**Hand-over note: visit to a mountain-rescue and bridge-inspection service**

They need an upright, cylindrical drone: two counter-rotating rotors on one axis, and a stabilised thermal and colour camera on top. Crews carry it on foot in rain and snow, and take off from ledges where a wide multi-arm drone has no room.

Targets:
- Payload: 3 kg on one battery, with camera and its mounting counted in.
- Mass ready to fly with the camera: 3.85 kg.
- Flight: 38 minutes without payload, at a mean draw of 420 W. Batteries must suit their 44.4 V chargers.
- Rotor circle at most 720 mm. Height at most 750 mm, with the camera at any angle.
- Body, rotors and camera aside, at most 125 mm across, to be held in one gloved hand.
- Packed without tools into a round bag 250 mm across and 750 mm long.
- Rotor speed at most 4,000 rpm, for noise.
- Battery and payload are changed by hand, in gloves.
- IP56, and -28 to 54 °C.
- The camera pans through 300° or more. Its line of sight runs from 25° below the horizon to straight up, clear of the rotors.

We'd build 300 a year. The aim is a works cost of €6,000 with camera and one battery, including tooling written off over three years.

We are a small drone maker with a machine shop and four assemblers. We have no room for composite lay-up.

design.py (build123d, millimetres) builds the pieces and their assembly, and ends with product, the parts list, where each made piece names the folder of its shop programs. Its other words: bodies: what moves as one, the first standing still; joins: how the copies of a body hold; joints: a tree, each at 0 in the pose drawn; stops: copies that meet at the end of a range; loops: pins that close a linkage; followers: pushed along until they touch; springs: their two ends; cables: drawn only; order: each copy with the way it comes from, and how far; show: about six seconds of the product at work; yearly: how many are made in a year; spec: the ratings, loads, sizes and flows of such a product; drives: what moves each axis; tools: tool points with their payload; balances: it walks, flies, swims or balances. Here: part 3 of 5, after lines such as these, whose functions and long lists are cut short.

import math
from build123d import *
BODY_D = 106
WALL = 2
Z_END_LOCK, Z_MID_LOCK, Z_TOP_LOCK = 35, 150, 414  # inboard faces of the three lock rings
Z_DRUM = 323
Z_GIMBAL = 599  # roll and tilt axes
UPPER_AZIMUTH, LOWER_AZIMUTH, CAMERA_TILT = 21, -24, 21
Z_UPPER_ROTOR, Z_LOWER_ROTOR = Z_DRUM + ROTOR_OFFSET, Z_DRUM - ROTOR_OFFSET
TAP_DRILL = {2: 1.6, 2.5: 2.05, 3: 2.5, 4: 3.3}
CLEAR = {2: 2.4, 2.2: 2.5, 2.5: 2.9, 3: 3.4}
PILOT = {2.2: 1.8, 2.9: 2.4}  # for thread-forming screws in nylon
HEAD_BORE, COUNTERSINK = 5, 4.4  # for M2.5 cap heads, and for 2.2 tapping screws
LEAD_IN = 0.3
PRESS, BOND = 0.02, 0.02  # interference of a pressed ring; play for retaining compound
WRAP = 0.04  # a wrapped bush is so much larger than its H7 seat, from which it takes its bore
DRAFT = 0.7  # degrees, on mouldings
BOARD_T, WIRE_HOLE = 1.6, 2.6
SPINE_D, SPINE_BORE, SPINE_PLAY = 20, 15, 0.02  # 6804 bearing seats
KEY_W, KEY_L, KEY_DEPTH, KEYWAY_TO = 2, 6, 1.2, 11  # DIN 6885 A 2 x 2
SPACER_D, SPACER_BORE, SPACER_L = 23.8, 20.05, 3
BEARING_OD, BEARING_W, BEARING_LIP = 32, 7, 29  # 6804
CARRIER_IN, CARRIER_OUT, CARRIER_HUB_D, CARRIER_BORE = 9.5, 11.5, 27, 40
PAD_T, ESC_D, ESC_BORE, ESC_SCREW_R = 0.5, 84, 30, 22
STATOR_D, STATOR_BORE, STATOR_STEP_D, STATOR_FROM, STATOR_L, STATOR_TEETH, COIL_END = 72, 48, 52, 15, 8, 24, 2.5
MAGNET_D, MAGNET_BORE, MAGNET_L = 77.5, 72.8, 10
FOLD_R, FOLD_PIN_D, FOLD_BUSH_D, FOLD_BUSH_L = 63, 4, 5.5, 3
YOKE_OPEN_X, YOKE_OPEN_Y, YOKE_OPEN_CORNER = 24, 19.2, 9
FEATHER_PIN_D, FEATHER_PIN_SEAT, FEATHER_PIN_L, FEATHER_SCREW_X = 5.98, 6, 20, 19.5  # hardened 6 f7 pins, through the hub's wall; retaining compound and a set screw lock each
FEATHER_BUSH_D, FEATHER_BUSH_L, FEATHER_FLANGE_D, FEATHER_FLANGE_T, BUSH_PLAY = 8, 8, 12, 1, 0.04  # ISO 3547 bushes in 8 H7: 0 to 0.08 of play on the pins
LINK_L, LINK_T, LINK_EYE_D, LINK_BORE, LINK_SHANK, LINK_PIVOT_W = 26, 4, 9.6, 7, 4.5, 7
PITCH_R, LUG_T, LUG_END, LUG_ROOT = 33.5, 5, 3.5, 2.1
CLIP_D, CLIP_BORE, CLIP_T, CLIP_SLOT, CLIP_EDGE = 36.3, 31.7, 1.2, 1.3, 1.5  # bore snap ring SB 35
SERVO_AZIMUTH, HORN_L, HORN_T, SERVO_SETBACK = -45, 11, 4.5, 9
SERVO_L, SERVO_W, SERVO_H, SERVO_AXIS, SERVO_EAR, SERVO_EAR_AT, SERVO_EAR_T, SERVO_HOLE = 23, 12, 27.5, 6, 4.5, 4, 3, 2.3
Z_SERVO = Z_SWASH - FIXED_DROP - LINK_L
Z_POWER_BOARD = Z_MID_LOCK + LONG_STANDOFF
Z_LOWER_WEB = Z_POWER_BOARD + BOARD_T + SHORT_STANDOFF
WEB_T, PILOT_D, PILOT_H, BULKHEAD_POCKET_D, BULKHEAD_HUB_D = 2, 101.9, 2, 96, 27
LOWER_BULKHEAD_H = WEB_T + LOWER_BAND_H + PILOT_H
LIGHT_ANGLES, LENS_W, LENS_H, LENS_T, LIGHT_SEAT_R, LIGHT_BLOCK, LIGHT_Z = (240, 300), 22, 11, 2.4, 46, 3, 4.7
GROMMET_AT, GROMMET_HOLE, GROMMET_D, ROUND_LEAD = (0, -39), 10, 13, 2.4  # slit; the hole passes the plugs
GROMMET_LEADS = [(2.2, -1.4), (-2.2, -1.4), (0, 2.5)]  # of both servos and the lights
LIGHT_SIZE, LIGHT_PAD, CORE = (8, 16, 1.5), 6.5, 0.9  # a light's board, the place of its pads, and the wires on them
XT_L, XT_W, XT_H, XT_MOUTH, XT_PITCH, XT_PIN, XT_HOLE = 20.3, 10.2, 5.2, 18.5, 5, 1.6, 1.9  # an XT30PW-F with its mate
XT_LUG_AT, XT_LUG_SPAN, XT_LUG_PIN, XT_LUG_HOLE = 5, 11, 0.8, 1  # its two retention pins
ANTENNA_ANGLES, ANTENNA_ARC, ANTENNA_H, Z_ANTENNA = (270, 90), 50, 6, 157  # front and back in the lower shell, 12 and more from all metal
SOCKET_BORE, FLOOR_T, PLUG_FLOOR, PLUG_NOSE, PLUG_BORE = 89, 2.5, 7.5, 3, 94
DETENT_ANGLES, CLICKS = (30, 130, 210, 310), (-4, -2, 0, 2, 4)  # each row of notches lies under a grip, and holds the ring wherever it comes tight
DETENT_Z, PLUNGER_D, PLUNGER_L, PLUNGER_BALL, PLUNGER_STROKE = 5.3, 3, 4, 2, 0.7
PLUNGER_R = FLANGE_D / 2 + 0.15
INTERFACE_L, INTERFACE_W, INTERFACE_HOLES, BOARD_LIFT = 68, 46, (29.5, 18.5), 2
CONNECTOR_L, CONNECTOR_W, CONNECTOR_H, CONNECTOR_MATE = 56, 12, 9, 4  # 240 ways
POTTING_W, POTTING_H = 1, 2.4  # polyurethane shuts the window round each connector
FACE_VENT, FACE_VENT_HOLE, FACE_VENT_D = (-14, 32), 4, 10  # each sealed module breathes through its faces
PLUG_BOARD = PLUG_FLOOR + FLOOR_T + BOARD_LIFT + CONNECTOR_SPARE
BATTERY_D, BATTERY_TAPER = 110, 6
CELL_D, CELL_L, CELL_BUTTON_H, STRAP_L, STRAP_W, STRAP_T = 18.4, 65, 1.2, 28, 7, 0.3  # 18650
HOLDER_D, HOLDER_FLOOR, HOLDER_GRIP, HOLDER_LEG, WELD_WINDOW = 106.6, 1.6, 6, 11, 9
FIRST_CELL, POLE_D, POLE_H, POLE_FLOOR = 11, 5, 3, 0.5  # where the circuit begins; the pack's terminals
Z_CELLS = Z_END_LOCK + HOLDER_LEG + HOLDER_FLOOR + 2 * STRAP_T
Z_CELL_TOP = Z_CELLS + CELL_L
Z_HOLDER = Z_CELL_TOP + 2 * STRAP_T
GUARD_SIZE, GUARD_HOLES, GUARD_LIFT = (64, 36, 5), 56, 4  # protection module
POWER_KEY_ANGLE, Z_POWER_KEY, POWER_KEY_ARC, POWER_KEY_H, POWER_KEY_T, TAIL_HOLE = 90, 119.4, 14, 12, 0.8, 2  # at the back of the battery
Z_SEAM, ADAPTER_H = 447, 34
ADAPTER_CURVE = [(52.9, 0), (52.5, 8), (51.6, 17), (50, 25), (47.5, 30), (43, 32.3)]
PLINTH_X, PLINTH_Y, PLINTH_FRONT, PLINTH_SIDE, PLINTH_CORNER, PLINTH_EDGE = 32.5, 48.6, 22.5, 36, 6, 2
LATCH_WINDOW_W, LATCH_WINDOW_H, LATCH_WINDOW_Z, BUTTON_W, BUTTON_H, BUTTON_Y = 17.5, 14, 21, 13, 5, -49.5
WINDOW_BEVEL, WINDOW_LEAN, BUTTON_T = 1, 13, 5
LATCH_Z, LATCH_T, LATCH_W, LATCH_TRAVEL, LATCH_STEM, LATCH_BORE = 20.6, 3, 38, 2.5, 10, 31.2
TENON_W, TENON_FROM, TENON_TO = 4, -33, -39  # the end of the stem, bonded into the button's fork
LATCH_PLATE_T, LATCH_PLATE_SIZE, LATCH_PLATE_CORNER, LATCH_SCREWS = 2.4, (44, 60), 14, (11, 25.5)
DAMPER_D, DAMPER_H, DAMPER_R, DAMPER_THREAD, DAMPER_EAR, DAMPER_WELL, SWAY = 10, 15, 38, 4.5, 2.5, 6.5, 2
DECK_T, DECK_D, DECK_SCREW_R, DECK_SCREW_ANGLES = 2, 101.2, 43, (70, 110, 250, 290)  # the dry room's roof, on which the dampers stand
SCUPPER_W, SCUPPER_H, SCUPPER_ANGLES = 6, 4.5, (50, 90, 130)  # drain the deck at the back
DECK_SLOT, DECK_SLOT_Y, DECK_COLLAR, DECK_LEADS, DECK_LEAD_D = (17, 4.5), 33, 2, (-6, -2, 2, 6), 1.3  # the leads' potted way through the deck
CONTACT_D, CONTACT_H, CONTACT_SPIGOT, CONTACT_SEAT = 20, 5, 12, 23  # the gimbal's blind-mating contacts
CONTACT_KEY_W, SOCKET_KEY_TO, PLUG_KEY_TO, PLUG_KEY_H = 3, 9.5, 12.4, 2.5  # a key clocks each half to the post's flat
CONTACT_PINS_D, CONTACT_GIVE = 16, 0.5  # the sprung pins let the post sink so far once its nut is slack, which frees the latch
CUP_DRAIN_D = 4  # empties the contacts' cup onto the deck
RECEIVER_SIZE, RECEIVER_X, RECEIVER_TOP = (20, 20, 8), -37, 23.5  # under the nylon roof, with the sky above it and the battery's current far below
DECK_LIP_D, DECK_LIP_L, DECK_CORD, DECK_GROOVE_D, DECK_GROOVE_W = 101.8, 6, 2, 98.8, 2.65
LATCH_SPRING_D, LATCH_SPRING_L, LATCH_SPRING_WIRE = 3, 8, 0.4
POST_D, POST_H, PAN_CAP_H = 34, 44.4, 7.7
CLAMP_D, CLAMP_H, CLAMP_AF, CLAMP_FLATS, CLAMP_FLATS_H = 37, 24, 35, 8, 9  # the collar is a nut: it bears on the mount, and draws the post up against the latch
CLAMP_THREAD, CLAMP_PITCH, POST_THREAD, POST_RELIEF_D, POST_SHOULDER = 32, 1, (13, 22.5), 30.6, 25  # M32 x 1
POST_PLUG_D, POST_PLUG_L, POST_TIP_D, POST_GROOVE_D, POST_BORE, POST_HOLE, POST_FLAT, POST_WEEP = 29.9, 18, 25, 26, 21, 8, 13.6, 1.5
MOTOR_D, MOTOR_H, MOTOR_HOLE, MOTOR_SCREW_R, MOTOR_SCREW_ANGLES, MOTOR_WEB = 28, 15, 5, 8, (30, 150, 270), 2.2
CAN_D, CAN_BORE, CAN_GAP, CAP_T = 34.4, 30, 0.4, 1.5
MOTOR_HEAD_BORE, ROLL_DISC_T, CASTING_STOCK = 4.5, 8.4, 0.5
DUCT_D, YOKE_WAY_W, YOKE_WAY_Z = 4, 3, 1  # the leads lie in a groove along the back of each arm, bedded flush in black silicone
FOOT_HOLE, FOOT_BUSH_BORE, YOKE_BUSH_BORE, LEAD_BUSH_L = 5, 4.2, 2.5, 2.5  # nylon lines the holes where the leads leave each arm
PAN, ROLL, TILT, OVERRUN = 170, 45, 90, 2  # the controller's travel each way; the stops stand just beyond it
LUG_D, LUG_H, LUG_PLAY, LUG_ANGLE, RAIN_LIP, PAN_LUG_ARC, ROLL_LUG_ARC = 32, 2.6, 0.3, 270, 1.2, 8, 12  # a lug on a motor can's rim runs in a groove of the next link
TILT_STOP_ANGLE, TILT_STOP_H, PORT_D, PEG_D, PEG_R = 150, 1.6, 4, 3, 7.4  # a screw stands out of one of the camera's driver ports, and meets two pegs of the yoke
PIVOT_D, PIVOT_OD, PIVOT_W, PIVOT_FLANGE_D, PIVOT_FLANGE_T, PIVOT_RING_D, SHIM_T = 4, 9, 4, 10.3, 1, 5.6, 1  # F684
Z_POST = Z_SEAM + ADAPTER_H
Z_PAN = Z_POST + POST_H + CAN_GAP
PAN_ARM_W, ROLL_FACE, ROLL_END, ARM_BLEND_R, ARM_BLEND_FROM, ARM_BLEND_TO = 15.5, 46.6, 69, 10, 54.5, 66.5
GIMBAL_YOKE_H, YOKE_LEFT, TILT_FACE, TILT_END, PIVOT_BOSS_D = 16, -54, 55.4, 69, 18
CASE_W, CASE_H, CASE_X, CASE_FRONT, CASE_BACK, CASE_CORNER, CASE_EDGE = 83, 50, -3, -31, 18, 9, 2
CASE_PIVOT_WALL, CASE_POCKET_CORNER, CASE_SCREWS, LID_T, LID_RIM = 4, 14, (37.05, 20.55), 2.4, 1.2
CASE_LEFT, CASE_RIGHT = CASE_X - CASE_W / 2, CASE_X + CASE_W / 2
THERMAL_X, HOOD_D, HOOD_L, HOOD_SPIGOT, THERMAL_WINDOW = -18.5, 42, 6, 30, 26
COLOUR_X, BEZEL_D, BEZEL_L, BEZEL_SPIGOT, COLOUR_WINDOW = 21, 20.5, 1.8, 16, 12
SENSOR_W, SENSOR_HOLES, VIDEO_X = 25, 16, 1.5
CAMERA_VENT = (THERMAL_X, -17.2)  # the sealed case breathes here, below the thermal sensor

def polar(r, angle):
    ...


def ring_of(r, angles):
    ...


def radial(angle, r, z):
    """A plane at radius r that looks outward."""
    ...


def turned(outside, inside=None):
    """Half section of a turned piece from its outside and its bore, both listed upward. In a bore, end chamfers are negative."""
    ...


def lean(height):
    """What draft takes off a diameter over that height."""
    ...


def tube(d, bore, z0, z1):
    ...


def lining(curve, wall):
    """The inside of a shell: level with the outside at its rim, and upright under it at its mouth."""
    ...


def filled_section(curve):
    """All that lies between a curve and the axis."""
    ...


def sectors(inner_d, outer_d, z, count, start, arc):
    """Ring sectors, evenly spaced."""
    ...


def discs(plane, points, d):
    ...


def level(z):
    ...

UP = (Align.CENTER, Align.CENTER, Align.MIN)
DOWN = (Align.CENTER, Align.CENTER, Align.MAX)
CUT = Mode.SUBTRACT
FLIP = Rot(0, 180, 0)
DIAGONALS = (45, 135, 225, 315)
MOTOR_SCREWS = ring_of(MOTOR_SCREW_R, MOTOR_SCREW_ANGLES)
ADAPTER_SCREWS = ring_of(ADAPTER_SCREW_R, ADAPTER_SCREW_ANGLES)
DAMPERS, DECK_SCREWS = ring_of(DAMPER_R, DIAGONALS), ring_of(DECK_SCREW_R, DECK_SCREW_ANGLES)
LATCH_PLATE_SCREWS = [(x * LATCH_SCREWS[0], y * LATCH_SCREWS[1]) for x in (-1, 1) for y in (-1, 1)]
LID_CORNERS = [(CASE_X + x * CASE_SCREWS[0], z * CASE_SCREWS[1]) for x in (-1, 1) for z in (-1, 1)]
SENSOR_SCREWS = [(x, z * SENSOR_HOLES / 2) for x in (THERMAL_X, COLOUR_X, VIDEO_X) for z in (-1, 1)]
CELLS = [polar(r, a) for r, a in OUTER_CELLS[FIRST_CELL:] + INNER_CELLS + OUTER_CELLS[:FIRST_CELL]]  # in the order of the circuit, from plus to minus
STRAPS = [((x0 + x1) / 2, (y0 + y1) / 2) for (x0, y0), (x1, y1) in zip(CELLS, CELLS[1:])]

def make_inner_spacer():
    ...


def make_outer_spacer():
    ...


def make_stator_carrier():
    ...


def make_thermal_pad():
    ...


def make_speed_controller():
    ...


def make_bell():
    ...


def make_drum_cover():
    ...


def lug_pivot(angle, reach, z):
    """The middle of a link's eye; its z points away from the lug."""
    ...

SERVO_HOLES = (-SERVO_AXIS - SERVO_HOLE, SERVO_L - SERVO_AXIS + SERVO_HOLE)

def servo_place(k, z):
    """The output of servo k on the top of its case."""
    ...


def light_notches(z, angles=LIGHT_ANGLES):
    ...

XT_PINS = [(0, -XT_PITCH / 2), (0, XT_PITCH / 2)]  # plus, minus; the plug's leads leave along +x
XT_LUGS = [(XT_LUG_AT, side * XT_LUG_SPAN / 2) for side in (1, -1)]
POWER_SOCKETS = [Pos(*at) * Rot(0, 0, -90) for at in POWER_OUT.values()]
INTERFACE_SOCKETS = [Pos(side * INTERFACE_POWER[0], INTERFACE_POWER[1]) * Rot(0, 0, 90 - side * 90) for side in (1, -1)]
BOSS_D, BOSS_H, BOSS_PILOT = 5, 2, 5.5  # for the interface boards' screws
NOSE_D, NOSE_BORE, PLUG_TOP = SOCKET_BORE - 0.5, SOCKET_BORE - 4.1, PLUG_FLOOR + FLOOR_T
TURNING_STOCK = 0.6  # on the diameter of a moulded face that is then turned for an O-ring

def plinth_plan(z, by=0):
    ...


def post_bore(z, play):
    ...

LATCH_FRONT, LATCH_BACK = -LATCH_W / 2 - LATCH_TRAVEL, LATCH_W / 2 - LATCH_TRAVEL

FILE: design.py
LATCH_FLOOR, LATCH_ROOF = LATCH_Z - 0.4, LATCH_Z + LATCH_T
WELL_BACK = -PLINTH_Y + 7  # back of the button's recess
CUP_FLOOR = ADAPTER_H - POST_PLUG_L - CONTACT_H
DAMPER_SEAT = LATCH_FLOOR - DAMPER_H


def latch_plan(z):
    with BuildSketch(level(z)) as plan:
        RectangleRounded(*LATCH_PLATE_SIZE, LATCH_PLATE_CORNER)
    return plan.sketch


def button_well():
    with BuildPart() as well:
        with Locations((0, WELL_BACK + WALL, LATCH_WINDOW_Z - LATCH_WINDOW_H / 2 - WALL)):
            Box(LATCH_WINDOW_W + 2 * WALL, 15, ADAPTER_H, align=(Align.CENTER, Align.MAX, Align.MIN))
        revolve(filled_section(lining(ADAPTER_CURVE, WALL / 2)), Axis.Z, mode=Mode.INTERSECT)
    return well.part


def receiver_seat():
    """A frame that holds the satellite receiver by its rim."""
    side = RECEIVER_SIZE[0]
    with BuildPart() as seat:
        with Locations((RECEIVER_X, 0, RECEIVER_TOP)):
            Box(side + 2 * WALL + 1, side + 2 * WALL, 2 * WALL)
            Box(side + 0.6, side + 0.6, WALL, align=DOWN, mode=CUT)
            Box(side - 3, side - 3, 2 * WALL, mode=CUT)
        revolve(filled_section(lining(ADAPTER_CURVE, WALL / 2)), Axis.Z, mode=Mode.INTERSECT)
    return seat.part


def deck_well():
    with BuildPart() as well:
        with BuildSketch():
            with Locations((0, DECK_SLOT_Y)):
                SlotOverall(*DECK_SLOT)
        extrude(amount=DECK_T + DECK_COLLAR, taper=-DRAFT)
    return well.part


DECK_OUT = [(DECK_LIP_D, -DECK_LIP_L, 0.5), (DECK_LIP_D, -0.5), (DECK_D, -0.5), (DECK_D - lean(DECK_T), DECK_T)]
DECK_GROOVE = (-(DECK_LIP_L + DECK_GROOVE_W) / 2, -(DECK_LIP_L - DECK_GROOVE_W) / 2)


def make_adapter_deck(plain=False):
    """plain: as moulded, before lip and groove are turned."""
    floor, bore, blank = Z_TOP_LOCK + PLUG_TOP - Z_SEAM, DECK_LIP_D - 6, DECK_LIP_D + TURNING_STOCK
    with BuildPart() as deck:
        revolve(turned([(blank - lean(DECK_LIP_L), -DECK_LIP_L), (blank, -0.5), *DECK_OUT[2:]] if plain else DECK_OUT, [(bore, -DECK_LIP_L), (bore - lean(DECK_LIP_L), 0), (0, 0), (0, DECK_T)]), Axis.Z)
        extrude(discs(Plane.XY, DAMPERS, DAMPER_D + 1), DAMPER_SEAT, taper=DRAFT)
        extrude(discs(Plane.XY, DAMPERS, DAMPER_WELL), DAMPER_SEAT - DAMPER_EAR, mode=CUT)
        extrude(discs(Plane.XY, DAMPERS, CLEAR[3]), DAMPER_SEAT, mode=CUT)
        with Locations((0, DECK_SLOT_Y)):
            Box(DECK_SLOT[0] + 2 * WALL, DECK_SLOT[1] + 2 * WALL, DECK_T + DECK_COLLAR, align=UP)
        add(deck_well(), mode=CUT)
        extrude(discs(Plane.XY, DECK_SCREWS, CLEAR[2.2]), DECK_T, mode=CUT)
        extrude(discs(Plane.XY, ADAPTER_SCREWS, BOSS_D), floor, taper=DRAFT)
        extrude(discs(level(floor), ADAPTER_SCREWS, PILOT[2.2]), 8, mode=CUT)
        if not plain:
            revolve(tube(BODY_D, DECK_GROOVE_D, *DECK_GROOVE), Axis.Z, mode=CUT)
    return deck.part


def make_lead_potting():
    with BuildPart() as potting:
        add(deck_well())
        extrude(discs(Plane.XY, [(x, DECK_SLOT_Y) for x in DECK_LEADS], DECK_LEAD_D), DECK_T + DECK_COLLAR, mode=CUT)
    return potting.part


def make_gimbal_mount():
    """The post's socket and the latch's chamber, with an ear for each damper. Its ribs end SWAY under the dome's roof."""
    with BuildPart() as mount:
        with BuildSketch(level(LATCH_FLOOR)):
            add(latch_plan(0))
            for a in DIAGONALS[:2]:
                SlotCenterToCenter(2 * DAMPER_R, DAMPER_D + 1, rotation=a)
        extrude(amount=LATCH_ROOF - LATCH_FLOOR + WALL)
        with BuildSketch(level(LATCH_ROOF)):
            for a in DIAGONALS[:2]:
                Rectangle(2 * DAMPER_R - DAMPER_D, 2 * WALL, rotation=a)
            with Locations(*LATCH_PLATE_SCREWS):
                Circle(3)
        extrude(amount=lining(ADAPTER_CURVE, WALL)[-1][1] - SWAY - LATCH_ROOF)
        extrude(discs(level(LATCH_ROOF), [(0, 0)], CLAMP_D), ADAPTER_H - LATCH_ROOF)
        with BuildSketch(level(LATCH_FLOOR)):
            with Locations((0, LATCH_FRONT)):
                Rectangle(LATCH_W + 0.5, LATCH_W + LATCH_TRAVEL, align=(Align.CENTER, Align.MIN))
            with Locations((0, LATCH_BACK)):
                Rectangle(LATCH_SPRING_D + 0.6, LATCH_SPRING_L, align=(Align.CENTER, Align.MIN))
            Rectangle(LATCH_STEM + 0.5, PLINTH_Y, align=(Align.CENTER, Align.MAX))
        extrude(amount=LATCH_ROOF - LATCH_FLOOR, mode=CUT)
        extrude(post_bore(LATCH_ROOF, 0.15), ADAPTER_H, mode=CUT)
        extrude(discs(level(LATCH_FLOOR), LATCH_PLATE_SCREWS, PILOT[2.2]), 8, mode=CUT)
        extrude(discs(level(LATCH_FLOOR), DAMPERS, CLEAR[3]), DAMPER_EAR, mode=CUT)
        extrude(discs(level(LATCH_FLOOR + DAMPER_EAR), DAMPERS, DAMPER_WELL), ADAPTER_H, mode=CUT)
    return mount.part


def make_adapter_dome():
    """A rain cover over the mount, which it doesn't touch."""
    with BuildPart() as dome:
        extrude(plinth_plan(1), ADAPTER_H - 1)
        fillet(dome.edges().group_by(Axis.Z)[-1], PLINTH_EDGE)
        revolve(turned([(2 * ADAPTER_CURVE[0][0] - 1.2, 0), (2 * ADAPTER_CURVE[0][0], ADAPTER_H)]), Axis.Z, mode=Mode.INTERSECT)
        revolve(filled_section(ADAPTER_CURVE), Axis.Z)
        revolve(filled_section(lining(ADAPTER_CURVE, WALL)), Axis.Z, mode=CUT)
        add(button_well())
        add(receiver_seat())
        with BuildSketch(Plane.XZ.offset(-WELL_BACK)):
            with Locations((0, LATCH_WINDOW_Z)):
                RectangleRounded(LATCH_WINDOW_W, LATCH_WINDOW_H, 2.5)
        extrude(amount=12, mode=CUT)
        with BuildSketch(Plane((0, BUTTON_Y, LATCH_WINDOW_Z), x_dir=(1, 0, 0), z_dir=(0, *polar(1, 180 - WINDOW_LEAN))).offset(-WINDOW_BEVEL)):
            RectangleRounded(LATCH_WINDOW_W - 1, LATCH_WINDOW_H - 1, 2)
        extrude(amount=5, taper=-35, mode=CUT)
        with Locations((0, WELL_BACK, LATCH_WINDOW_Z - LATCH_WINDOW_H / 2)):
            Box(BUTTON_W - 2, 6.5, 3.5, align=(Align.CENTER, Align.MAX, Align.MIN))  # thumb rest
        with Locations((0, WELL_BACK, LATCH_Z + LATCH_T / 2)):
            Box(BUTTON_W + 2 * SWAY, WALL, BUTTON_H + 2 * SWAY, align=(Align.CENTER, Align.MIN, Align.CENTER), mode=CUT)
        Cylinder(CLAMP_D / 2 + SWAY, ADAPTER_H, align=UP, mode=CUT)
        with Locations(*[Rot(0, 0, a) * Pos(BODY_D / 2, 0) for a in SCUPPER_ANGLES]):
            Box(4 * WALL, SCUPPER_W, SCUPPER_H, align=UP, mode=CUT)
        extrude(discs(level(DECK_T), DECK_SCREWS, 6), ADAPTER_CURVE[-1][1] - 1 - DECK_T)
        extrude(discs(level(DECK_T), DECK_SCREWS, PILOT[2.2]), 6, mode=CUT)
    return dome.part


def make_latch():
    """A ring round the post: its far side lies in the post's groove until the stem is pushed."""
    with BuildPart() as latch:
        with BuildSketch():
            with Locations((0, -LATCH_TRAVEL)):
                RectangleRounded(LATCH_W, LATCH_W, 4)
            Rectangle(LATCH_STEM, -TENON_FROM, align=(Align.CENTER, Align.MAX))
            Rectangle(TENON_W, -TENON_TO, align=(Align.CENTER, Align.MAX))
            with Locations((0, -LATCH_TRAVEL)):
                Circle(LATCH_BORE / 2, mode=CUT)
        extrude(amount=LATCH_T)
    return latch.part


def make_latch_button():
    with BuildPart() as button:
        with BuildSketch(Plane.XZ):
            RectangleRounded(BUTTON_W, BUTTON_H + 0.6, 1)
        extrude(amount=-BUTTON_T)
        chamfer(button.edges().group_by(Axis.Y)[0], 0.5)
        Box(LATCH_STEM, TENON_FROM - BUTTON_Y, LATCH_T - 0.4, align=(Align.CENTER, Align.MIN, Align.CENTER))
        with Locations((0, TENON_TO - BUTTON_Y - 0.2, 0)):
            Box(TENON_W + 0.1, LATCH_W, LATCH_T, align=(Align.CENTER, Align.MIN, Align.CENTER), mode=CUT)
    return button.part


def keyed_round(z, d, key_to, play=0):
    """A contact half's outline, with its key toward the post's flat."""
    with BuildSketch(level(z)) as outline:
        Circle(d / 2 + play)
        Rectangle(CONTACT_KEY_W + 2 * play, key_to + play, align=(Align.CENTER, Align.MAX))
    return outline.sketch


def make_latch_plate():
    """The latch's floor. Its cup carries the gimbal's contacts."""
    bore, floor = POST_PLUG_D + 0.8, CUP_FLOOR - LATCH_FLOOR
    with BuildPart() as plate:
        extrude(latch_plan(0), -LATCH_PLATE_T)
        extrude(discs(Plane.XY, [(0, 0)], bore + 2 * WALL), floor - WALL)
        extrude(discs(Plane.XY, [(0, 0)], bore), floor, mode=CUT)
        extrude(keyed_round(0, CONTACT_SPIGOT, SOCKET_KEY_TO, 0.15), floor - WALL, mode=CUT)
        extrude(discs(Plane.XY, LATCH_PLATE_SCREWS, CLEAR[2.2]), -LATCH_PLATE_T, mode=CUT)
        extrude(discs(level(floor), ring_of((bore - CUP_DRAIN_D) / 2 - 0.3, (0, 180)), CUP_DRAIN_D), -WALL, mode=CUT)
    return plate.part


def make_latch_spring():
    with BuildPart() as spring:
        revolve(tube(LATCH_SPRING_D, LATCH_SPRING_D - 2 * LATCH_SPRING_WIRE, 0, LATCH_SPRING_L), Axis.Z)
    return spring.part


# ================================================================ gimbal
POST_WEB = Z_PAN - MOTOR_H - Z_POST
POST_GROOVE = (LATCH_Z - ADAPTER_H, LATCH_ROOF + 0.6 - ADAPTER_H)
POST_FLAT_TO, POST_TOP, PAN_LUG_W = 0.4, POST_H + LUG_H, CAN_BORE * math.sin(math.radians(PAN_LUG_ARC / 2))
POST_OUT = [(POST_TIP_D, -POST_PLUG_L), (POST_PLUG_D, -POST_PLUG_L + 2.8), (POST_PLUG_D, POST_GROOVE[0]), (POST_GROOVE_D, POST_GROOVE[0]), (POST_GROOVE_D, POST_GROOVE[1]),
            (POST_PLUG_D, POST_GROOVE[1]), (POST_PLUG_D, POST_THREAD[0]), (CLAMP_THREAD, POST_THREAD[0], 0.7), (CLAMP_THREAD, POST_THREAD[1]), (POST_RELIEF_D, POST_THREAD[1]),
            (POST_RELIEF_D, POST_SHOULDER), (POST_D, POST_SHOULDER), (POST_D, POST_H, LEAD_IN), (LUG_D, POST_H), (LUG_D, POST_TOP)]
POST_IN = [(CONTACT_SEAT, -POST_PLUG_L), (CONTACT_SEAT, CONTACT_H - POST_PLUG_L), (POST_BORE, CONTACT_H - POST_PLUG_L), (POST_BORE, POST_WEB - MOTOR_WEB), (POST_HOLE, POST_WEB - MOTOR_WEB), (POST_HOLE, POST_WEB), (CAN_BORE, POST_WEB), (CAN_BORE, POST_TOP)]
POST_WEEPS = [radial(90, POST_D / 2, POST_WEB + POST_WEEP / 2), radial(0, POST_GROOVE_D / 2, CONTACT_H - POST_PLUG_L + POST_WEEP / 2 + 0.1)]  # under the pan motor, and over the contacts


def make_gimbal_post():
    """A lip round its top keeps rain out of the pan motor; at the front the lip rises into the pan's stop lug."""
    with BuildPart() as post:
        revolve(turned(POST_OUT, POST_IN), Axis.Z)
        with BuildSketch(level(POST_H + RAIN_LIP)):
            Circle(POST_D / 2)
            Rectangle(PAN_LUG_W, POST_D, align=(Align.CENTER, Align.MAX), mode=CUT)
        extrude(amount=LUG_H, mode=CUT)
        with Locations((0, -POST_FLAT, POST_FLAT_TO)):
            Box(POST_D, 5, POST_PLUG_L + 1, align=(Align.CENTER, Align.MAX, Align.MAX), mode=CUT)
        extrude(discs(level(POST_WEB), MOTOR_SCREWS, CLEAR[2]), -MOTOR_WEB, mode=CUT)
        for weep in POST_WEEPS:
            extrude(discs(weep, [(0, 0)], POST_WEEP), -3, mode=CUT)
        with Locations((0, 0, -POST_PLUG_L)):
            Box(CONTACT_KEY_W + 0.1, POST_D, PLUG_KEY_H + 0.2, align=(Align.CENTER, Align.MAX, Align.MIN), mode=CUT)
    return post.part


CLAMP_OUT = [(CLAMP_D, 0, LEAD_IN), (CLAMP_D, CLAMP_H, 1)]
CLAMP_IN = [(CLAMP_THREAD, 0), (CLAMP_THREAD, CLAMP_H)]


def clamp_flats():
    with BuildSketch(level(CLAMP_H - CLAMP_FLATS_H)) as flats:
        RegularPolygon(CLAMP_AF / 2, CLAMP_FLATS, major_radius=False, rotation=180 / CLAMP_FLATS)
    return flats.sketch


def make_clamp_nut():
    with BuildPart() as nut:
        revolve(turned(CLAMP_OUT, CLAMP_IN), Axis.Z)
        with BuildSketch(level(CLAMP_H - CLAMP_FLATS_H)):
            Circle(CLAMP_D)
            add(Pos(0, 0, CLAMP_FLATS_H - CLAMP_H) * clamp_flats(), mode=CUT)
        extrude(amount=CLAMP_FLATS_H, mode=CUT)
    return nut.part


def lug_way(plane, arc):
    """The groove in which a stop lug runs."""
    return plane * sectors(CAN_BORE - 2 * LUG_PLAY, LUG_D + 2 * LUG_PLAY, 0, 1, LUG_ANGLE - arc / 2, arc)


ROLL_PLANE = Plane((0, ROLL_FACE + MOTOR_H, 0), x_dir=(-1, 0, 0), z_dir=(0, -1, 0))  # stator faces; z points to the rotor
TILT_PLANE = Plane((TILT_FACE - MOTOR_H, 0, 0), x_dir=(0, 1, 0), z_dir=(1, 0, 0))
PAN_FOOT = Z_PAN - Z_GIMBAL
PAN_DUCT_Z, PAN_DUCT_L = PAN_FOOT + 4.9, 22
PAN_WAY = [(26, PAN_DUCT_Z + DUCT_D / 2 + 0.2), (36, -63.3), (48, -56), (61.7, -34.8), (65, -12)]  # the floors of the leads' grooves
YOKE_WAY = [(-1.5, ROLL_FACE - 2.2), (36, ROLL_FACE - 2.6), (63, 24), (63, 19)]
YOKE_WINDOW = Plane((YOKE_WAY[-1][0] + YOKE_WAY_W / 2 + 0.1, YOKE_WAY[-1][1], YOKE_WAY_Z), z_dir=(0, -1, 0))  # from the groove into the tilt motor's can
PAN_GROOVE_ARC, ROLL_GROOVE_ARC = 2 * (PAN + OVERRUN) + PAN_LUG_ARC, 2 * (ROLL + OVERRUN) + ROLL_LUG_ARC
BACKWARD_TO = 120  # how far the grooves and bores are open toward the back


def pan_way():
    with BuildPart() as groove:
        with BuildSketch(Plane.YZ):
            with BuildLine():
                Spline(*PAN_WAY)
                Polyline(PAN_WAY[-1], (BACKWARD_TO, PAN_WAY[-1][1]), (BACKWARD_TO, PAN_FOOT), (PAN_DUCT_L, PAN_FOOT), (PAN_DUCT_L, PAN_WAY[0][1]), PAN_WAY[0])
            make_face()
        extrude(amount=DUCT_D / 2 + 0.2, both=True)
    return groove.part


def can_bore(plane, stock=0):
    """Begins at a motor's web, and runs out along the plane's z."""
    return discs(plane.offset(stock), [(0, 0)], CAN_BORE - 2 * stock)


ROLL_BACK = Plane(ROLL_PLANE.offset(-MOTOR_WEB).origin, z_dir=(0, 1, 0))


def arm_blends():
    """Where the arm flares into the roll motor's can."""
    reach = math.sqrt((CAN_D / 2 + ARM_BLEND_R) ** 2 - (PAN_ARM_W / 2 + ARM_BLEND_R) ** 2)
    with BuildSketch(across(ARM_BLEND_TO)) as blends:
        Polygon((0, 0), *[(side * (PAN_ARM_W / 2 + ARM_BLEND_R), -reach) for side in (-1, 1)], align=None)
        with Locations(*[(side * (PAN_ARM_W / 2 + ARM_BLEND_R), -reach) for side in (-1, 1)]):
            Circle(ARM_BLEND_R - 0.1, mode=CUT)
    return blends.sketch

def make_pan_arm(stock=0):
    """The origin is where the three axes cross. stock: as cast, with so much on the motors' seats, and without holes."""
    foot = PAN_FOOT
    with BuildPart() as arm:
        with BuildSketch(Plane.YZ):
            with BuildLine():
                outer = Spline((0, foot + 0.6), (22, foot + 1.6), (50, -59), (65, -36), (ROLL_END, -12), tangents=((1, 0), (0, 1)))
                inner = Spline((0, foot + PAN_CAP_H - 0.5), (22, foot + PAN_CAP_H + 6), (41, -49), (51.5, -31), (ROLL_FACE + 6, -12))
                Line(outer @ 0, inner @ 0)
                Line(outer @ 1, inner @ 1)
            make_face()
        extrude(amount=PAN_ARM_W / 2, both=True)
        chamfer(arm.edges().filter_by(GeomType.BSPLINE), 1.5)
        revolve(turned([(CAN_D, foot - stock), (CAN_D, foot + PAN_CAP_H, 0.8)]), Axis.Z)
        extrude(discs(ROLL_PLANE.offset(MOTOR_H - CAN_GAP), [(0, 0)], CAN_D), ROLL_FACE + CAN_GAP - ROLL_END - 0.5)
        extrude(arm_blends(), ARM_BLEND_TO - ARM_BLEND_FROM, dir=(0, -1, 0))
        extrude(ROLL_PLANE.offset(MOTOR_H - CAN_GAP) * sectors(CAN_BORE - 2 * stock, LUG_D, 0, 1, LUG_ANGLE - ROLL_LUG_ARC / 2, ROLL_LUG_ARC), LUG_H, dir=ROLL_PLANE.z_dir)
        for plane in (ROLL_PLANE, ROLL_BACK):
            extrude(can_bore(plane, stock), 2 * MOTOR_H, mode=CUT)
        add(pan_way(), mode=CUT)
        if not stock:
            extrude(discs(ROLL_PLANE, [(0, 0)], MOTOR_HOLE + 2), -MOTOR_WEB, mode=CUT)
            extrude(discs(ROLL_PLANE, MOTOR_SCREWS, CLEAR[2]), -MOTOR_WEB, mode=CUT)
            revolve(tube(LUG_D + 2 * LUG_PLAY, CAN_BORE - 2 * LUG_PLAY, foot, foot + RAIN_LIP), Axis.Z, mode=CUT)
            extrude(lug_way(level(foot), PAN_GROOVE_ARC), LUG_H, dir=(0, 0, 1), mode=CUT)
            extrude(discs(level(foot), MOTOR_SCREWS, CLEAR[2]), MOTOR_WEB, mode=CUT)
            extrude(discs(level(foot + MOTOR_WEB), MOTOR_SCREWS, MOTOR_HEAD_BORE), 2 * PAN_CAP_H, mode=CUT)
            extrude(discs(level(foot), [(0, 0)], FOOT_HOLE), PAN_DUCT_Z + DUCT_D / 2 - foot, mode=CUT)
            extrude(discs(Plane.XZ, [(0, PAN_DUCT_Z)], DUCT_D), -PAN_DUCT_L, mode=CUT)
    return arm.part


YOKE_INNER_LEFT = CASE_LEFT - SHIM_T - PIVOT_FLANGE_T
ROLL_ROTOR, TILT_ROTOR = ROLL_PLANE.offset(MOTOR_H), TILT_PLANE.offset(MOTOR_H)
PEG_TURN = TILT + OVERRUN + math.degrees(math.acos((MOTOR_SCREW_R ** 2 + PEG_R ** 2 - (PORT_D + PEG_D) ** 2 / 4) / (2 * MOTOR_SCREW_R * PEG_R)))
TILT_PEGS = ring_of(PEG_R, (TILT_STOP_ANGLE - PEG_TURN, TILT_STOP_ANGLE + PEG_TURN))


def yoke_way():
    with BuildPart() as groove:
        with BuildSketch(level(YOKE_WAY_Z)):
            Polygon(*YOKE_WAY, (TILT_END - 2.5, YOKE_WAY[-1][1]), (TILT_END - 2.5, BACKWARD_TO), (YOKE_WAY[0][0], BACKWARD_TO), align=None)
        extrude(amount=YOKE_WAY_W / 2 + 0.2, both=True)
    return groove.part


def make_gimbal_yoke(stock=0):
    """stock: as cast, with so much on the motors' seats, and without holes."""
    bar = ROLL_FACE - 8
    with BuildPart() as yoke:
        with BuildSketch() as plan:
            Polygon((YOKE_LEFT, 0), (YOKE_INNER_LEFT, 0), (YOKE_INNER_LEFT, 25), (-42, 32.5), (-34, bar), (33, bar), (TILT_FACE + 0.6, 21), (TILT_FACE + 0.6, 0),
                    (TILT_END - 3, 0), (TILT_END - 3, 25), (37, ROLL_FACE - 0.4), (-38, ROLL_FACE - 0.4), (YOKE_LEFT, 26), align=None)
            fillet([v for v in plan.vertices() if v.Y > 1], 5)
        extrude(amount=GIMBAL_YOKE_H / 2, both=True)
        chamfer([e for e in yoke.edges() if abs(e.center().Z) > 1 and e.center().Y > 1], 1)
        extrude(discs(Plane.YZ.offset(YOKE_LEFT - 0.3), [(0, 0)], PIVOT_BOSS_D), YOKE_INNER_LEFT - YOKE_LEFT + 0.3)
        extrude(discs(Plane.YZ.offset(YOKE_INNER_LEFT), TILT_PEGS, PEG_D), TILT_STOP_H)
        extrude(discs(ROLL_ROTOR.offset(-stock), [(0, 0)], CAN_D), ROLL_DISC_T + stock)
        extrude(discs(TILT_ROTOR.offset(-stock), [(0, 0)], CAN_D), TILT_END - TILT_FACE + stock)
        extrude(can_bore(TILT_ROTOR.offset(MOTOR_WEB), stock), MOTOR_H, mode=CUT)
        add(yoke_way(), mode=CUT)
        if not stock:
            extrude(discs(Plane.YZ.offset(YOKE_LEFT - 1), [(0, 0)], PIVOT_OD + BOND), 10, mode=CUT)
            extrude(lug_way(ROLL_ROTOR, ROLL_GROOVE_ARC), LUG_H, dir=ROLL_ROTOR.z_dir, mode=CUT)
            extrude(discs(ROLL_ROTOR, MOTOR_SCREWS, CLEAR[2]), MOTOR_WEB, mode=CUT)
            extrude(discs(ROLL_ROTOR.offset(MOTOR_WEB), MOTOR_SCREWS, MOTOR_HEAD_BORE), 8, mode=CUT)
            extrude(discs(TILT_ROTOR, [(0, 0)], MOTOR_HOLE + 2), MOTOR_WEB, mode=CUT)
            extrude(discs(TILT_ROTOR, MOTOR_SCREWS, CLEAR[2]), MOTOR_WEB, mode=CUT)
            extrude(discs(YOKE_WINDOW, [(0, 0)], YOKE_WAY_W), 6, mode=CUT)
    return yoke.part


MOTOR_CAP = [(CAN_BORE - 0.1, -1.5, LEAD_IN), (CAN_BORE - 0.1, 0), (CAN_D, 0), (CAN_D, CAP_T, 0.7)]


def make_motor_cap():
    with BuildPart() as cap:
        revolve(turned(MOTOR_CAP), Axis.Z)
    return cap.part


TILT_CAN_FLOOR = TILT_FACE - MOTOR_H - CASE_RIGHT
TILT_CAN = ([(CAN_D, -TILT_CAN_FLOOR), (CAN_D, MOTOR_H - CAN_GAP, LEAD_IN)],
            [(MOTOR_HOLE + 2, -TILT_CAN_FLOOR), (MOTOR_HOLE + 2, 0), (CAN_BORE, 0), (CAN_BORE, MOTOR_H - CAN_GAP, -LEAD_IN)])


def make_tilt_can():
    with BuildPart() as can:
        revolve(turned(*TILT_CAN), Axis.Z)
        extrude(discs(Plane.XY, MOTOR_SCREWS, CLEAR[2]), -TILT_CAN_FLOOR, mode=CUT)
    return can.part


def across(y):
    """A plane of the camera that looks forward; its x and y are the camera's x and z."""
    return Plane.XZ.offset(-y)


def case_outline(y):
    with BuildSketch(across(y)) as outline:
        with Locations((CASE_X, 0)):
            RectangleRounded(CASE_W, CASE_H, CASE_CORNER)
    return outline.sketch


def case_pocket(y, by=0):
    with BuildSketch(across(y)) as pocket:
        with Locations((CASE_X + (CASE_PIVOT_WALL - WALL) / 2, 0)):
            RectangleRounded(CASE_W - WALL - CASE_PIVOT_WALL - 2 * by, CASE_H - 2 * WALL - 2 * by, CASE_POCKET_CORNER - by)
    return pocket.sketch


CASE_THREAD, CASE_DRILL = 5, 6.6


def make_camera_case():
    with BuildPart() as case:
        extrude(case_outline(CASE_BACK), CASE_BACK - CASE_FRONT)
        fillet(case.edges().group_by(Axis.Y)[0], CASE_EDGE)
        extrude(case_pocket(CASE_BACK), CASE_BACK - CASE_FRONT - WALL, mode=CUT)
        extrude(discs(across(0), [(THERMAL_X, 0)], HOOD_SPIGOT), -CASE_FRONT, mode=CUT)
        extrude(discs(across(0), [(COLOUR_X, 0)], BEZEL_SPIGOT), -CASE_FRONT, mode=CUT)
        extrude(discs(across(CASE_BACK), LID_CORNERS, 2), CASE_THREAD, mode=CUT)
        extrude(discs(across(CASE_BACK), LID_CORNERS, TAP_DRILL[2]), CASE_DRILL, mode=CUT)
        extrude(discs(Plane.YZ.offset(CASE_LEFT), [(0, 0)], 3), CASE_PIVOT_WALL, mode=CUT)
        extrude(discs(TILT_PLANE, MOTOR_SCREWS, CLEAR[2]), -5, mode=CUT)
        extrude(discs(Plane.YZ.offset(CASE_LEFT), MOTOR_SCREWS, PORT_D), CASE_PIVOT_WALL + 1, mode=CUT)  # a driver reaches the tilt motor's screws, then set screws shut the ports
        extrude(discs(TILT_PLANE, [(0, 0)], MOTOR_HOLE + 2), -5, mode=CUT)
    return case.part


def make_camera_lid():
    with BuildPart() as lid:
        extrude(case_outline(CASE_BACK), -LID_T)
        chamfer(lid.edges().group_by(Axis.Y)[-1], 0.5)
        extrude(case_pocket(CASE_BACK, 0.1), LID_RIM)
        extrude(case_pocket(CASE_BACK, 1.3), LID_RIM, mode=CUT)
        extrude(discs(across(CASE_BACK), LID_CORNERS + SENSOR_SCREWS, CLEAR[2]), -LID_T, mode=CUT)
        extrude(discs(across(CASE_BACK), [CAMERA_VENT], FACE_VENT_HOLE), -LID_T, mode=CUT)
    return lid.part


def hood_steps(d, length, spigot, window, rim):
    """A lens rim with a cone in front of its window; z points forward from the case's face."""
    return ([(spigot - 0.06, -WALL, LEAD_IN), (spigot - 0.06, 0), (d, 0), (d, length, 0.5)],
            [(window - 2, -WALL), (window - 2, -1), (window + 0.1, -1), (window + 0.1, 0.3), (d - 2 * rim, length)])


THERMAL_HOOD = hood_steps(HOOD_D, HOOD_L, HOOD_SPIGOT, THERMAL_WINDOW, 2)
COLOUR_BEZEL = hood_steps(BEZEL_D, BEZEL_L, BEZEL_SPIGOT, COLOUR_WINDOW, 1.4)


def make_thermal_hood():
    with BuildPart() as hood:
        revolve(turned(*THERMAL_HOOD), Axis.Z)
    return hood.part


def make_colour_bezel():
    with BuildPart() as bezel:
        revolve(turned(*COLOUR_BEZEL), Axis.Z)
    return bezel.part


# ================================================================ bought parts
def make_ring(d, bore, z0, z1):
    with BuildPart() as ring:
        revolve(tube(d, bore, z0, z1), Axis.Z)
    return ring.part


def make_screw(d, length, head, height, key, crown=0.2):
    with BuildPart() as screw:
        revolve(turned([(d, -length, 0.12 * d), (d, 0), (head, 0), (head, height, crown)]), Axis.Z)
        with BuildSketch(level(height)):
            RegularPolygon(key / 2, 6, major_radius=False)
        extrude(amount=-0.55 * height, mode=CUT)
    return screw.part


def make_tapping_screw(d, length, head, height):
    with BuildPart() as screw:
        revolve(turned([(0.2 * d, -length), (d, 0.8 * d - length), (d, 0), (head, 0), (head, 0.55 * height), (0.66 * head, height)]), Axis.Z)
        with BuildSketch(level(height)):
            Rectangle(0.55 * head, 0.5)
            Rectangle(0.5, 0.55 * head)
        extrude(amount=-0.5 * height, mode=CUT)
    return screw.part


def make_countersunk_screw(d, length):
    with BuildPart() as screw:
        revolve(turned([(0.2 * d, -length), (d, 0.8 * d - length), (d, (d - COUNTERSINK) / 2), (COUNTERSINK - 0.4, -0.2), (COUNTERSINK - 0.4, 0)]), Axis.Z)
        with BuildSketch():
            Rectangle(d, 0.5)
            Rectangle(0.5, d)
        extrude(amount=-0.8, mode=CUT)
    return screw.part


def make_set_screw(d, length):
    with BuildPart() as screw:
        revolve(turned([(d, -length, 0.12 * d), (d, 0)]), Axis.Z)
        with BuildSketch():
            RegularPolygon(d / 4, 6, major_radius=False)
        extrude(amount=-0.39 * length, mode=CUT)
    return screw.part


def make_feather_pin():
    with BuildPart() as pin:
        revolve(turned([(FEATHER_PIN_D, 0, 0.5), (FEATHER_PIN_D, FEATHER_PIN_L, 0.5)]), Axis.Z)
    return pin.part


def make_feather_bush():
    end, bore = FEATHER_BUSH_L - FEATHER_FLANGE_T, FEATHER_PIN_D + BUSH_PLAY
    with BuildPart() as bush:
        revolve(turned([(FEATHER_FLANGE_D, -FEATHER_FLANGE_T), (FEATHER_FLANGE_D, 0), (FEATHER_BUSH_D + WRAP, 0), (FEATHER_BUSH_D + WRAP, end, LEAD_IN)], [(bore, -FEATHER_FLANGE_T), (bore, end)]), Axis.Z)
    return bush.part


def make_shoulder_screw(shoulder, thread, head, height):
    with BuildPart() as screw:
        revolve(turned([(3, -thread, 0.35), (3, 0), (PIVOT_D - 0.02, 0), (PIVOT_D - 0.02, shoulder), (head, shoulder), (head, shoulder + height, 0.3)]), Axis.Z)
        with BuildSketch(level(shoulder + height)):
            RegularPolygon(1, 6, major_radius=False)
        extrude(amount=-1.5, mode=CUT)
    return screw.part


def make_hexagon(flats, height, bore, stud=0):
    with BuildPart() as hexagon:
        with BuildSketch():
            RegularPolygon(flats / 2, 6, major_radius=False)
        extrude(amount=height)
        Cylinder(bore / 2, height / 2 if stud else height, align=UP, mode=CUT)
        if stud:
            extrude(discs(level(height), [(0, 0)], bore), stud)
    return hexagon.part


def make_lock_nut():
    with BuildPart() as nut:
        add(make_hexagon(5.5, 2.4, 3))
        revolve(turned([(5.2, 2.4), (4.4, 4)], [(3, 2.4), (3, 4)]), Axis.Z)
    return nut.part


def make_key():
    with BuildPart() as key:
        with BuildSketch():
            SlotOverall(KEY_L, KEY_W)
        extrude(amount=KEY_W)
    return key.part


def make_stator():
    with BuildPart() as stator:
        revolve(tube(STATOR_D, STATOR_D - 2.4, 0, STATOR_L), Axis.Z)
        revolve(tube(STATOR_BORE + 6, STATOR_BORE, 0, STATOR_L), Axis.Z)
        with Locations((0, 0, STATOR_L / 2)):
            with PolarLocations((STATOR_BORE + STATOR_D) / 4 + 0.85, STATOR_TEETH):
                Box((STATOR_D - STATOR_BORE) / 2 - 3.7, 6.2, STATOR_L + 2 * COIL_END)
    return stator.part


def make_pivot_outer():
    with BuildPart() as ring:
        revolve(turned([(PIVOT_FLANGE_D, 0), (PIVOT_FLANGE_D, PIVOT_FLANGE_T), (PIVOT_OD, PIVOT_FLANGE_T), (PIVOT_OD, PIVOT_W)], [(PIVOT_RING_D + 0.4, 0), (PIVOT_RING_D + 0.4, PIVOT_W)]), Axis.Z)
    return ring.part


def make_ball(d, bore, width, collar=0):
    with BuildPart() as ball:
        Sphere(d / 2)
        if collar:
            Cylinder(collar / 2, width)
        Box(d + 1, d + 1, width, mode=Mode.INTERSECT)
        Cylinder(bore / 2, width + 1, mode=CUT)
    return ball.part


def make_race(d, ball, width):
    with BuildPart() as race:
        Cylinder(d / 2, width)
        Sphere(ball / 2 + 0.02, mode=CUT)
    return race.part


def make_servo_case():
    with BuildPart() as case:
        with BuildSketch():
            with Locations((SERVO_L / 2 - SERVO_AXIS, 0)):
                RectangleRounded(SERVO_L, SERVO_W, 1)
        extrude(amount=-SERVO_H)
        with BuildSketch(level(-SERVO_EAR_AT)):
            with Locations((SERVO_L / 2 - SERVO_AXIS, 0)):
                RectangleRounded(SERVO_L + 2 * SERVO_EAR, SERVO_W - 1, 1)
            with Locations(*[(x, 0) for x in SERVO_HOLES]):
                Circle(1, mode=CUT)
        extrude(amount=-SERVO_EAR_T)
        Cylinder(2.53, 5, align=DOWN, mode=CUT)
    return case.part


def make_servo_output():
    face = SERVO_SETBACK - LINK_PIVOT_W / 2
    with BuildPart() as output:
        with BuildSketch(level(face)):
            Circle(4)
            with Locations((HORN_L / 2, 0)):
                SlotCenterToCenter(HORN_L, 5.6)
            with Locations((HORN_L, 0)):
                Circle(1.25, mode=CUT)
        extrude(amount=-HORN_T)
        revolve(turned([(5, -5), (5, face), (4, face), (4, face + 1)]), Axis.Z)
    return output.part


def make_module(size, holes, feet=0):
    """A cased electronic unit on z = 0, with M2 threads in its underside."""
    with BuildPart() as module:
        with BuildSketch(level(feet)):
            RectangleRounded(size[0], size[1], 2)
        extrude(amount=size[2] - feet)
        if feet:
            extrude(discs(Plane.XY, holes, 5), feet)
        extrude(discs(Plane.XY, holes, 2), 5, mode=CUT)
    return module.part


def make_card(size, holes):
    """A bought circuit card with its parts under a lid."""
    with BuildPart() as card:
        with BuildSketch():
            RectangleRounded(size[0], size[1], 2)
            with Locations(*holes):
                Circle(1.25, mode=CUT)
        extrude(amount=BOARD_T)
        Box(size[0] - 4 - 12 * (holes[0][0] != 0), size[1] - 4 - 12 * (holes[0][1] != 0), size[2], align=UP)
    return card.part


def make_sensor(lens_d):
    """A camera core on the lid, with its lens barrel reaching up to the window."""
    length = CASE_BACK - CASE_FRONT - WALL - 0.5
    with BuildPart() as sensor:
        add(make_module((SENSOR_W, SENSOR_W, 28), [(0, s * SENSOR_HOLES / 2) for s in (1, -1)]))
        extrude(discs(level(28), [(0, 0)], lens_d), length - 28)
    return sensor.part


def make_gimbal_stator():
    with BuildPart() as stator:
        revolve(turned([(MOTOR_D, 0), (MOTOR_D, 5), (22, 5), (22, MOTOR_H - 5)], [(MOTOR_HOLE + 2.06, 0), (MOTOR_HOLE + 2.06, MOTOR_H - 5)]), Axis.Z)
        extrude(discs(Plane.XY, MOTOR_SCREWS, 2), 4.8, mode=CUT)
    return stator.part


def make_gimbal_rotor():
    with BuildPart() as rotor:
        revolve(turned([(MOTOR_HOLE + 2, 0.5), (MOTOR_HOLE + 2, MOTOR_H - 4.9), (22.6, MOTOR_H - 4.9), (22.6, 5.3), (MOTOR_D, 5.3), (MOTOR_D, MOTOR_H)], [(MOTOR_HOLE, 0.5), (MOTOR_HOLE, MOTOR_H)]), Axis.Z)
        extrude(discs(level(MOTOR_H), MOTOR_SCREWS, 2), -4.6, mode=CUT)
    return rotor.part


def make_cell():
    with BuildPart() as cell:
        revolve(turned([(CELL_D, 0, 0.4), (CELL_D, CELL_L - CELL_BUTTON_H, 0.4), (6.6, CELL_L - CELL_BUTTON_H), (6.6, CELL_L)]), Axis.Z)
    return cell.part


def make_cell_strap():
    with BuildPart() as strap:
        with BuildSketch():
            SlotOverall(STRAP_L, STRAP_W)
        extrude(amount=STRAP_T)
    return strap.part


def make_power_key():
    with BuildPart() as key:
        extrude(sectors(BATTERY_D, BATTERY_D + 2 * POWER_KEY_T, 0, 1, -POWER_KEY_ARC / 2, POWER_KEY_ARC), POWER_KEY_H / 2, both=True)
    return key.part


def make_power_plug():
    """The board's half and the leads' half, pushed together."""
    with BuildPart() as plug:
        with BuildSketch(Plane.YZ.offset(XT_MOUTH)):
            with Locations((0, XT_H / 2)):
                RectangleRounded(XT_W, XT_H, 1)
        extrude(amount=-XT_L)
        with Locations((XT_LUG_AT, 0)):
            Box(2 * XT_LUG_HOLE, XT_LUG_SPAN + 2 * XT_LUG_HOLE, XT_H / 2, align=UP)
        for pins, d in ((XT_PINS, XT_PIN), (XT_LUGS, XT_LUG_PIN)):
            extrude(discs(Plane.XY, pins, d), -BOARD_T - 0.2)
    return plug.part


def make_receiver():
    with BuildPart() as receiver:
        with BuildSketch():
            RectangleRounded(*RECEIVER_SIZE[:2], 2)
        extrude(amount=-RECEIVER_SIZE[2])
    return receiver.part


def make_pole_terminal():
    with BuildPart() as cup:
        Cylinder(POLE_D / 2, POLE_H, align=UP)
        extrude(discs(level(POLE_FLOOR), [(0, 0)], POLE_D - 1.4), POLE_H, mode=CUT)
    return cup.part


def make_connector():
    """Two alike mate when one is turned over."""
    with BuildPart() as connector:
        Box(CONNECTOR_L, CONNECTOR_W, CONNECTOR_H - CONNECTOR_MATE, align=DOWN)
        Box(CONNECTOR_L / 2, CONNECTOR_W, CONNECTOR_H, align=(Align.MIN, Align.CENTER, Align.MAX))
    return connector.part


def make_o_ring(bore, cord):
    with BuildPart() as seal:
        Torus((bore + cord) / 2, cord / 2)
    return seal.part


def make_seated_ring(shaft, bore, cord):
    """An O-ring as it lies between a shaft and a bore."""
    return make_o_ring((shaft + bore) / 2 - cord, cord)


def make_snap_ring():
    with BuildPart() as clip:
        extrude(sectors(CLIP_BORE, CLIP_D, 0, 1, 10, 340), CLIP_T)
    return clip.part


def make_contact_socket():
    with BuildPart() as socket:
        revolve(turned([(CONTACT_D, 0), (CONTACT_D, CONTACT_H - CONTACT_GIVE, 0.5)]), Axis.Z)
        extrude(keyed_round(0, CONTACT_SPIGOT, SOCKET_KEY_TO), -WALL)
        Cylinder(CONTACT_PINS_D / 2, CONTACT_H, align=UP)  # the field of pins
    return socket.part


def make_contact_plug():
    with BuildPart() as plug:
        Cylinder(CONTACT_SEAT / 2 - 0.05, CONTACT_H, align=UP)
        extrude(keyed_round(0, CONTACT_SPIGOT, PLUG_KEY_TO), PLUG_KEY_H)
    return plug.part


def make_damper():
    with BuildPart() as damper:
        Cylinder(DAMPER_D / 2, DAMPER_H, align=UP)
        for z, way in ((0, 1), (DAMPER_H, -1)):
            extrude(discs(level(z), [(0, 0)], 3), way * DAMPER_THREAD, mode=CUT)
    return damper.part


def make_plunger_body():
    with BuildPart() as body:
        Cylinder(PLUNGER_D / 2, PLUNGER_L, align=DOWN)
        Cylinder(PLUNGER_BALL / 2 + 0.03, PLUNGER_BALL, align=DOWN, mode=CUT)
    return body.part


def make_plunger_ball():
    with BuildPart() as ball:
        with Locations((0, 0, PLUNGER_STROKE - PLUNGER_BALL / 2)):
            Sphere(PLUNGER_BALL / 2)
    return ball.part


def make_light():
    with BuildPart() as light:
        Box(*LIGHT_SIZE, align=UP)
        revolve(turned([(5, LIGHT_SIZE[2]), (5, 2.6), (3.6, 3.7), (1.4, 4.2)]), Axis.Z)
    return light.part


def make_light_potting():
    """Fills the notch behind a lens, over the board and its pads."""
    depth = LOWER_BULKHEAD_H - WEB_T
    with BuildPart() as potting:
        extrude(light_notches(0, [0]), depth)
        Cylinder(BODY_D / 2 - LENS_T, depth, align=UP, mode=Mode.INTERSECT)
        with Locations(radial(0, LIGHT_SEAT_R, LIGHT_Z)):
            add(make_light(), mode=CUT)
        extrude(discs(level(LIGHT_Z), [(LIGHT_SEAT_R + LIGHT_SIZE[2] + CORE / 2 - 0.1, side * LIGHT_PAD) for side in (1, -1)], CORE), depth, mode=CUT)
    return potting.part


def make_grommet():
    with BuildPart() as grommet:
        revolve(turned([(GROMMET_D, -1.5, 0.5), (GROMMET_D, 0), (GROMMET_HOLE, 0), (GROMMET_HOLE, WEB_T), (GROMMET_D, WEB_T), (GROMMET_D, WEB_T + 1.5, 0.5)]), Axis.Z)
        extrude(discs(Plane.XY, GROMMET_LEADS, ROUND_LEAD), 2 * WEB_T, both=True, mode=CUT)
    return grommet.part


def make_antenna():
    bore = BODY_D - 2 * WALL
    with BuildPart() as antenna:
        extrude(sectors(bore - 1, bore, 0, 1, -ANTENNA_ARC / 2, ANTENNA_ARC), ANTENNA_H)
    return antenna.part


def make_disc(d, thickness):
    with BuildPart() as disc:
        Cylinder(d / 2, thickness, align=UP)
    return disc.part


# ================================================================ where things stand
MOTORS = (Pos(0, 0, Z_DRUM), Pos(0, 0, Z_DRUM) * FLIP)  # upper, lower
BELLS = (Pos(0, 0, Z_DRUM) * Rot(0, 0, UPPER_AZIMUTH), Pos(0, 0, Z_DRUM) * Rot(0, 0, LOWER_AZIMUTH) * FLIP)
UPPER, LOWER = Pos(0, 0, Z_UPPER_ROTOR) * Rot(0, 0, UPPER_AZIMUTH), Pos(0, 0, Z_LOWER_ROTOR) * Rot(0, 0, LOWER_AZIMUTH)
FOLDS = [rotor * Rot(0, 0, a) * Pos(FOLD_R, 0, 0) for rotor in (UPPER, LOWER) for a in (0, 180)]
PIVOTS = [LOWER * Rot(0, 0, a) * Pos(YOKE_OPEN_X, 0, 0) * Rot(0, 90, 0) for a in (0, 180)]
SERVOS = [servo_place(k, Z_SERVO) for k in (0, 1)]
YOKE_EYES = [LOWER * lug_pivot(a, PITCH_R, 0).location for a in (90, 270)]
RING_EYES = [Pos(0, 0, -LINK_L) * eye for eye in YOKE_EYES]
HORN_EYES = [servo * Pos(HORN_L, 0, SERVO_SETBACK) for servo in SERVOS]
SWASH_EYES = [Pos(0, 0, LINK_L) * eye for eye in HORN_EYES]
HINGE_EYES, BALL_EYES = YOKE_EYES + HORN_EYES[:1], RING_EYES + SWASH_EYES + HORN_EYES[1:]
LINKS = RING_EYES + [Plane(eye.position, x_dir=(0, 0, 1), z_dir=eye.z_axis.direction).location for eye in HORN_EYES]
LOCKS = (Pos(0, 0, Z_TOP_LOCK), Pos(0, 0, Z_MID_LOCK) * FLIP, Pos(0, 0, Z_END_LOCK) * FLIP)
DETENTS = [lock * radial(a, PLUNGER_R, DETENT_Z).location for lock in LOCKS for a in DETENT_ANGLES]
INTERFACES = [lock * Pos(0, 0, -BOARD_LIFT) * FLIP for lock in LOCKS] + [lock * Pos(0, 0, PLUG_BOARD) for lock in LOCKS[:2]]
FACE_FLOORS = [lock * Pos(0, 0, POTTING_H) * Rot(180, 0, 0) for lock in LOCKS] + [lock * Pos(0, 0, PLUG_FLOOR + FLOOR_T - POTTING_H) for lock in LOCKS[:2]]
FACE_VENTS = [lock * Pos(*FACE_VENT) * FLIP for lock in LOCKS] + [lock * Pos(*FACE_VENT, PLUG_FLOOR + FLOOR_T) for lock in LOCKS[:2]]

POWER_PLUG_SEATS = ([Pos(0, 0, Z_POWER_BOARD + BOARD_T) * socket for socket in POWER_SOCKETS]
                    + [board * Pos(0, 0, BOARD_T) * socket for board in (INTERFACES[1], INTERFACES[0]) for socket in INTERFACE_SOCKETS])
CONTROLLERS = [motor * Pos(0, 0, CARRIER_IN - PAD_T) * Rot(180, 0, 0) for motor in MOTORS]
LIGHTS = [radial(a, LIGHT_SEAT_R, Z_LOWER_WEB + WEB_T + LIGHT_Z).location for a in LIGHT_ANGLES]
Z_GUARD = Z_HOLDER + HOLDER_FLOOR + GUARD_LIFT + 1
GIMBAL = Pos(0, 0, Z_GIMBAL)
CAMERA = GIMBAL * Rot(CAMERA_TILT, 0, 0)
GIMBAL_MOTORS = (Pos(0, 0, Z_PAN - MOTOR_H), GIMBAL * ROLL_PLANE.location, CAMERA * TILT_PLANE.location)
GIMBAL_ROTORS = (*GIMBAL_MOTORS[:2], GIMBAL * TILT_PLANE.location)
TILT_PIVOT = CAMERA * Pos(CASE_LEFT, 0, 0) * Rot(0, -90, 0)
PORTS = {a: CAMERA * Pos(CASE_LEFT, *polar(MOTOR_SCREW_R, a)) * Rot(0, -90, 0) for a in MOTOR_SCREW_ANGLES}
FACE, BACK = CAMERA * across(CASE_FRONT).location, CAMERA * across(CASE_BACK).location


def strap_place(k, z):
    (x0, y0), (x, y) = CELLS[k], STRAPS[k]
    return Pos(x, y, z) * Rot(0, 0, math.degrees(math.atan2(y - y0, x - x0)))


def link_on_top(k):
    return k // 2 % 2 == 1


def link_place(k):
    """The links lie on the straps, under the cells and over them in turn."""
    return strap_place(k, Z_CELL_TOP + STRAP_T if link_on_top(k) else Z_CELLS - 2 * STRAP_T)


def cell_place(k):
    plus_up = k // 2 % 2 == 0
    return Pos(*CELLS[k], Z_CELLS) if plus_up else Pos(*CELLS[k], Z_CELL_TOP) * FLIP


if __name__ == "__main__":
    m2x6, m2x8, m2x10 = (make_screw(2, length, 3.8, 2, 1.5) for length in (6, 8, 10))
    m25x8, m25x12 = (make_screw(2.5, length, 4.5, 2.5, 2) for length in (8, 12))
    m3x6, m3x8 = (make_screw(3, length, 5.7, 1.65, 2, 1.2) for length in (6, 8))
    st22, st22_long, st29 = make_tapping_screw(2.2, 6.5, 4.2, 1.83), make_tapping_screw(2.2, 9.5, 4.2, 1.83), make_tapping_screw(2.9, 9.5, 5.5, 2.41)
    carrier, pad, controller, stator, bell, cover = make_stator_carrier(), make_thermal_pad(), make_speed_controller(), make_stator(), make_bell(), make_drum_cover()
    magnets, spacer, outer_spacer, key = make_ring(MAGNET_D, MAGNET_BORE, 0, MAGNET_L), make_inner_spacer(), make_outer_spacer(), make_key()
    bearing_inner, bearing_outer = make_ring(SPACER_D, SPINE_D, 0, BEARING_W), make_ring(BEARING_OD, SPACER_D + 0.5, 0, BEARING_W)
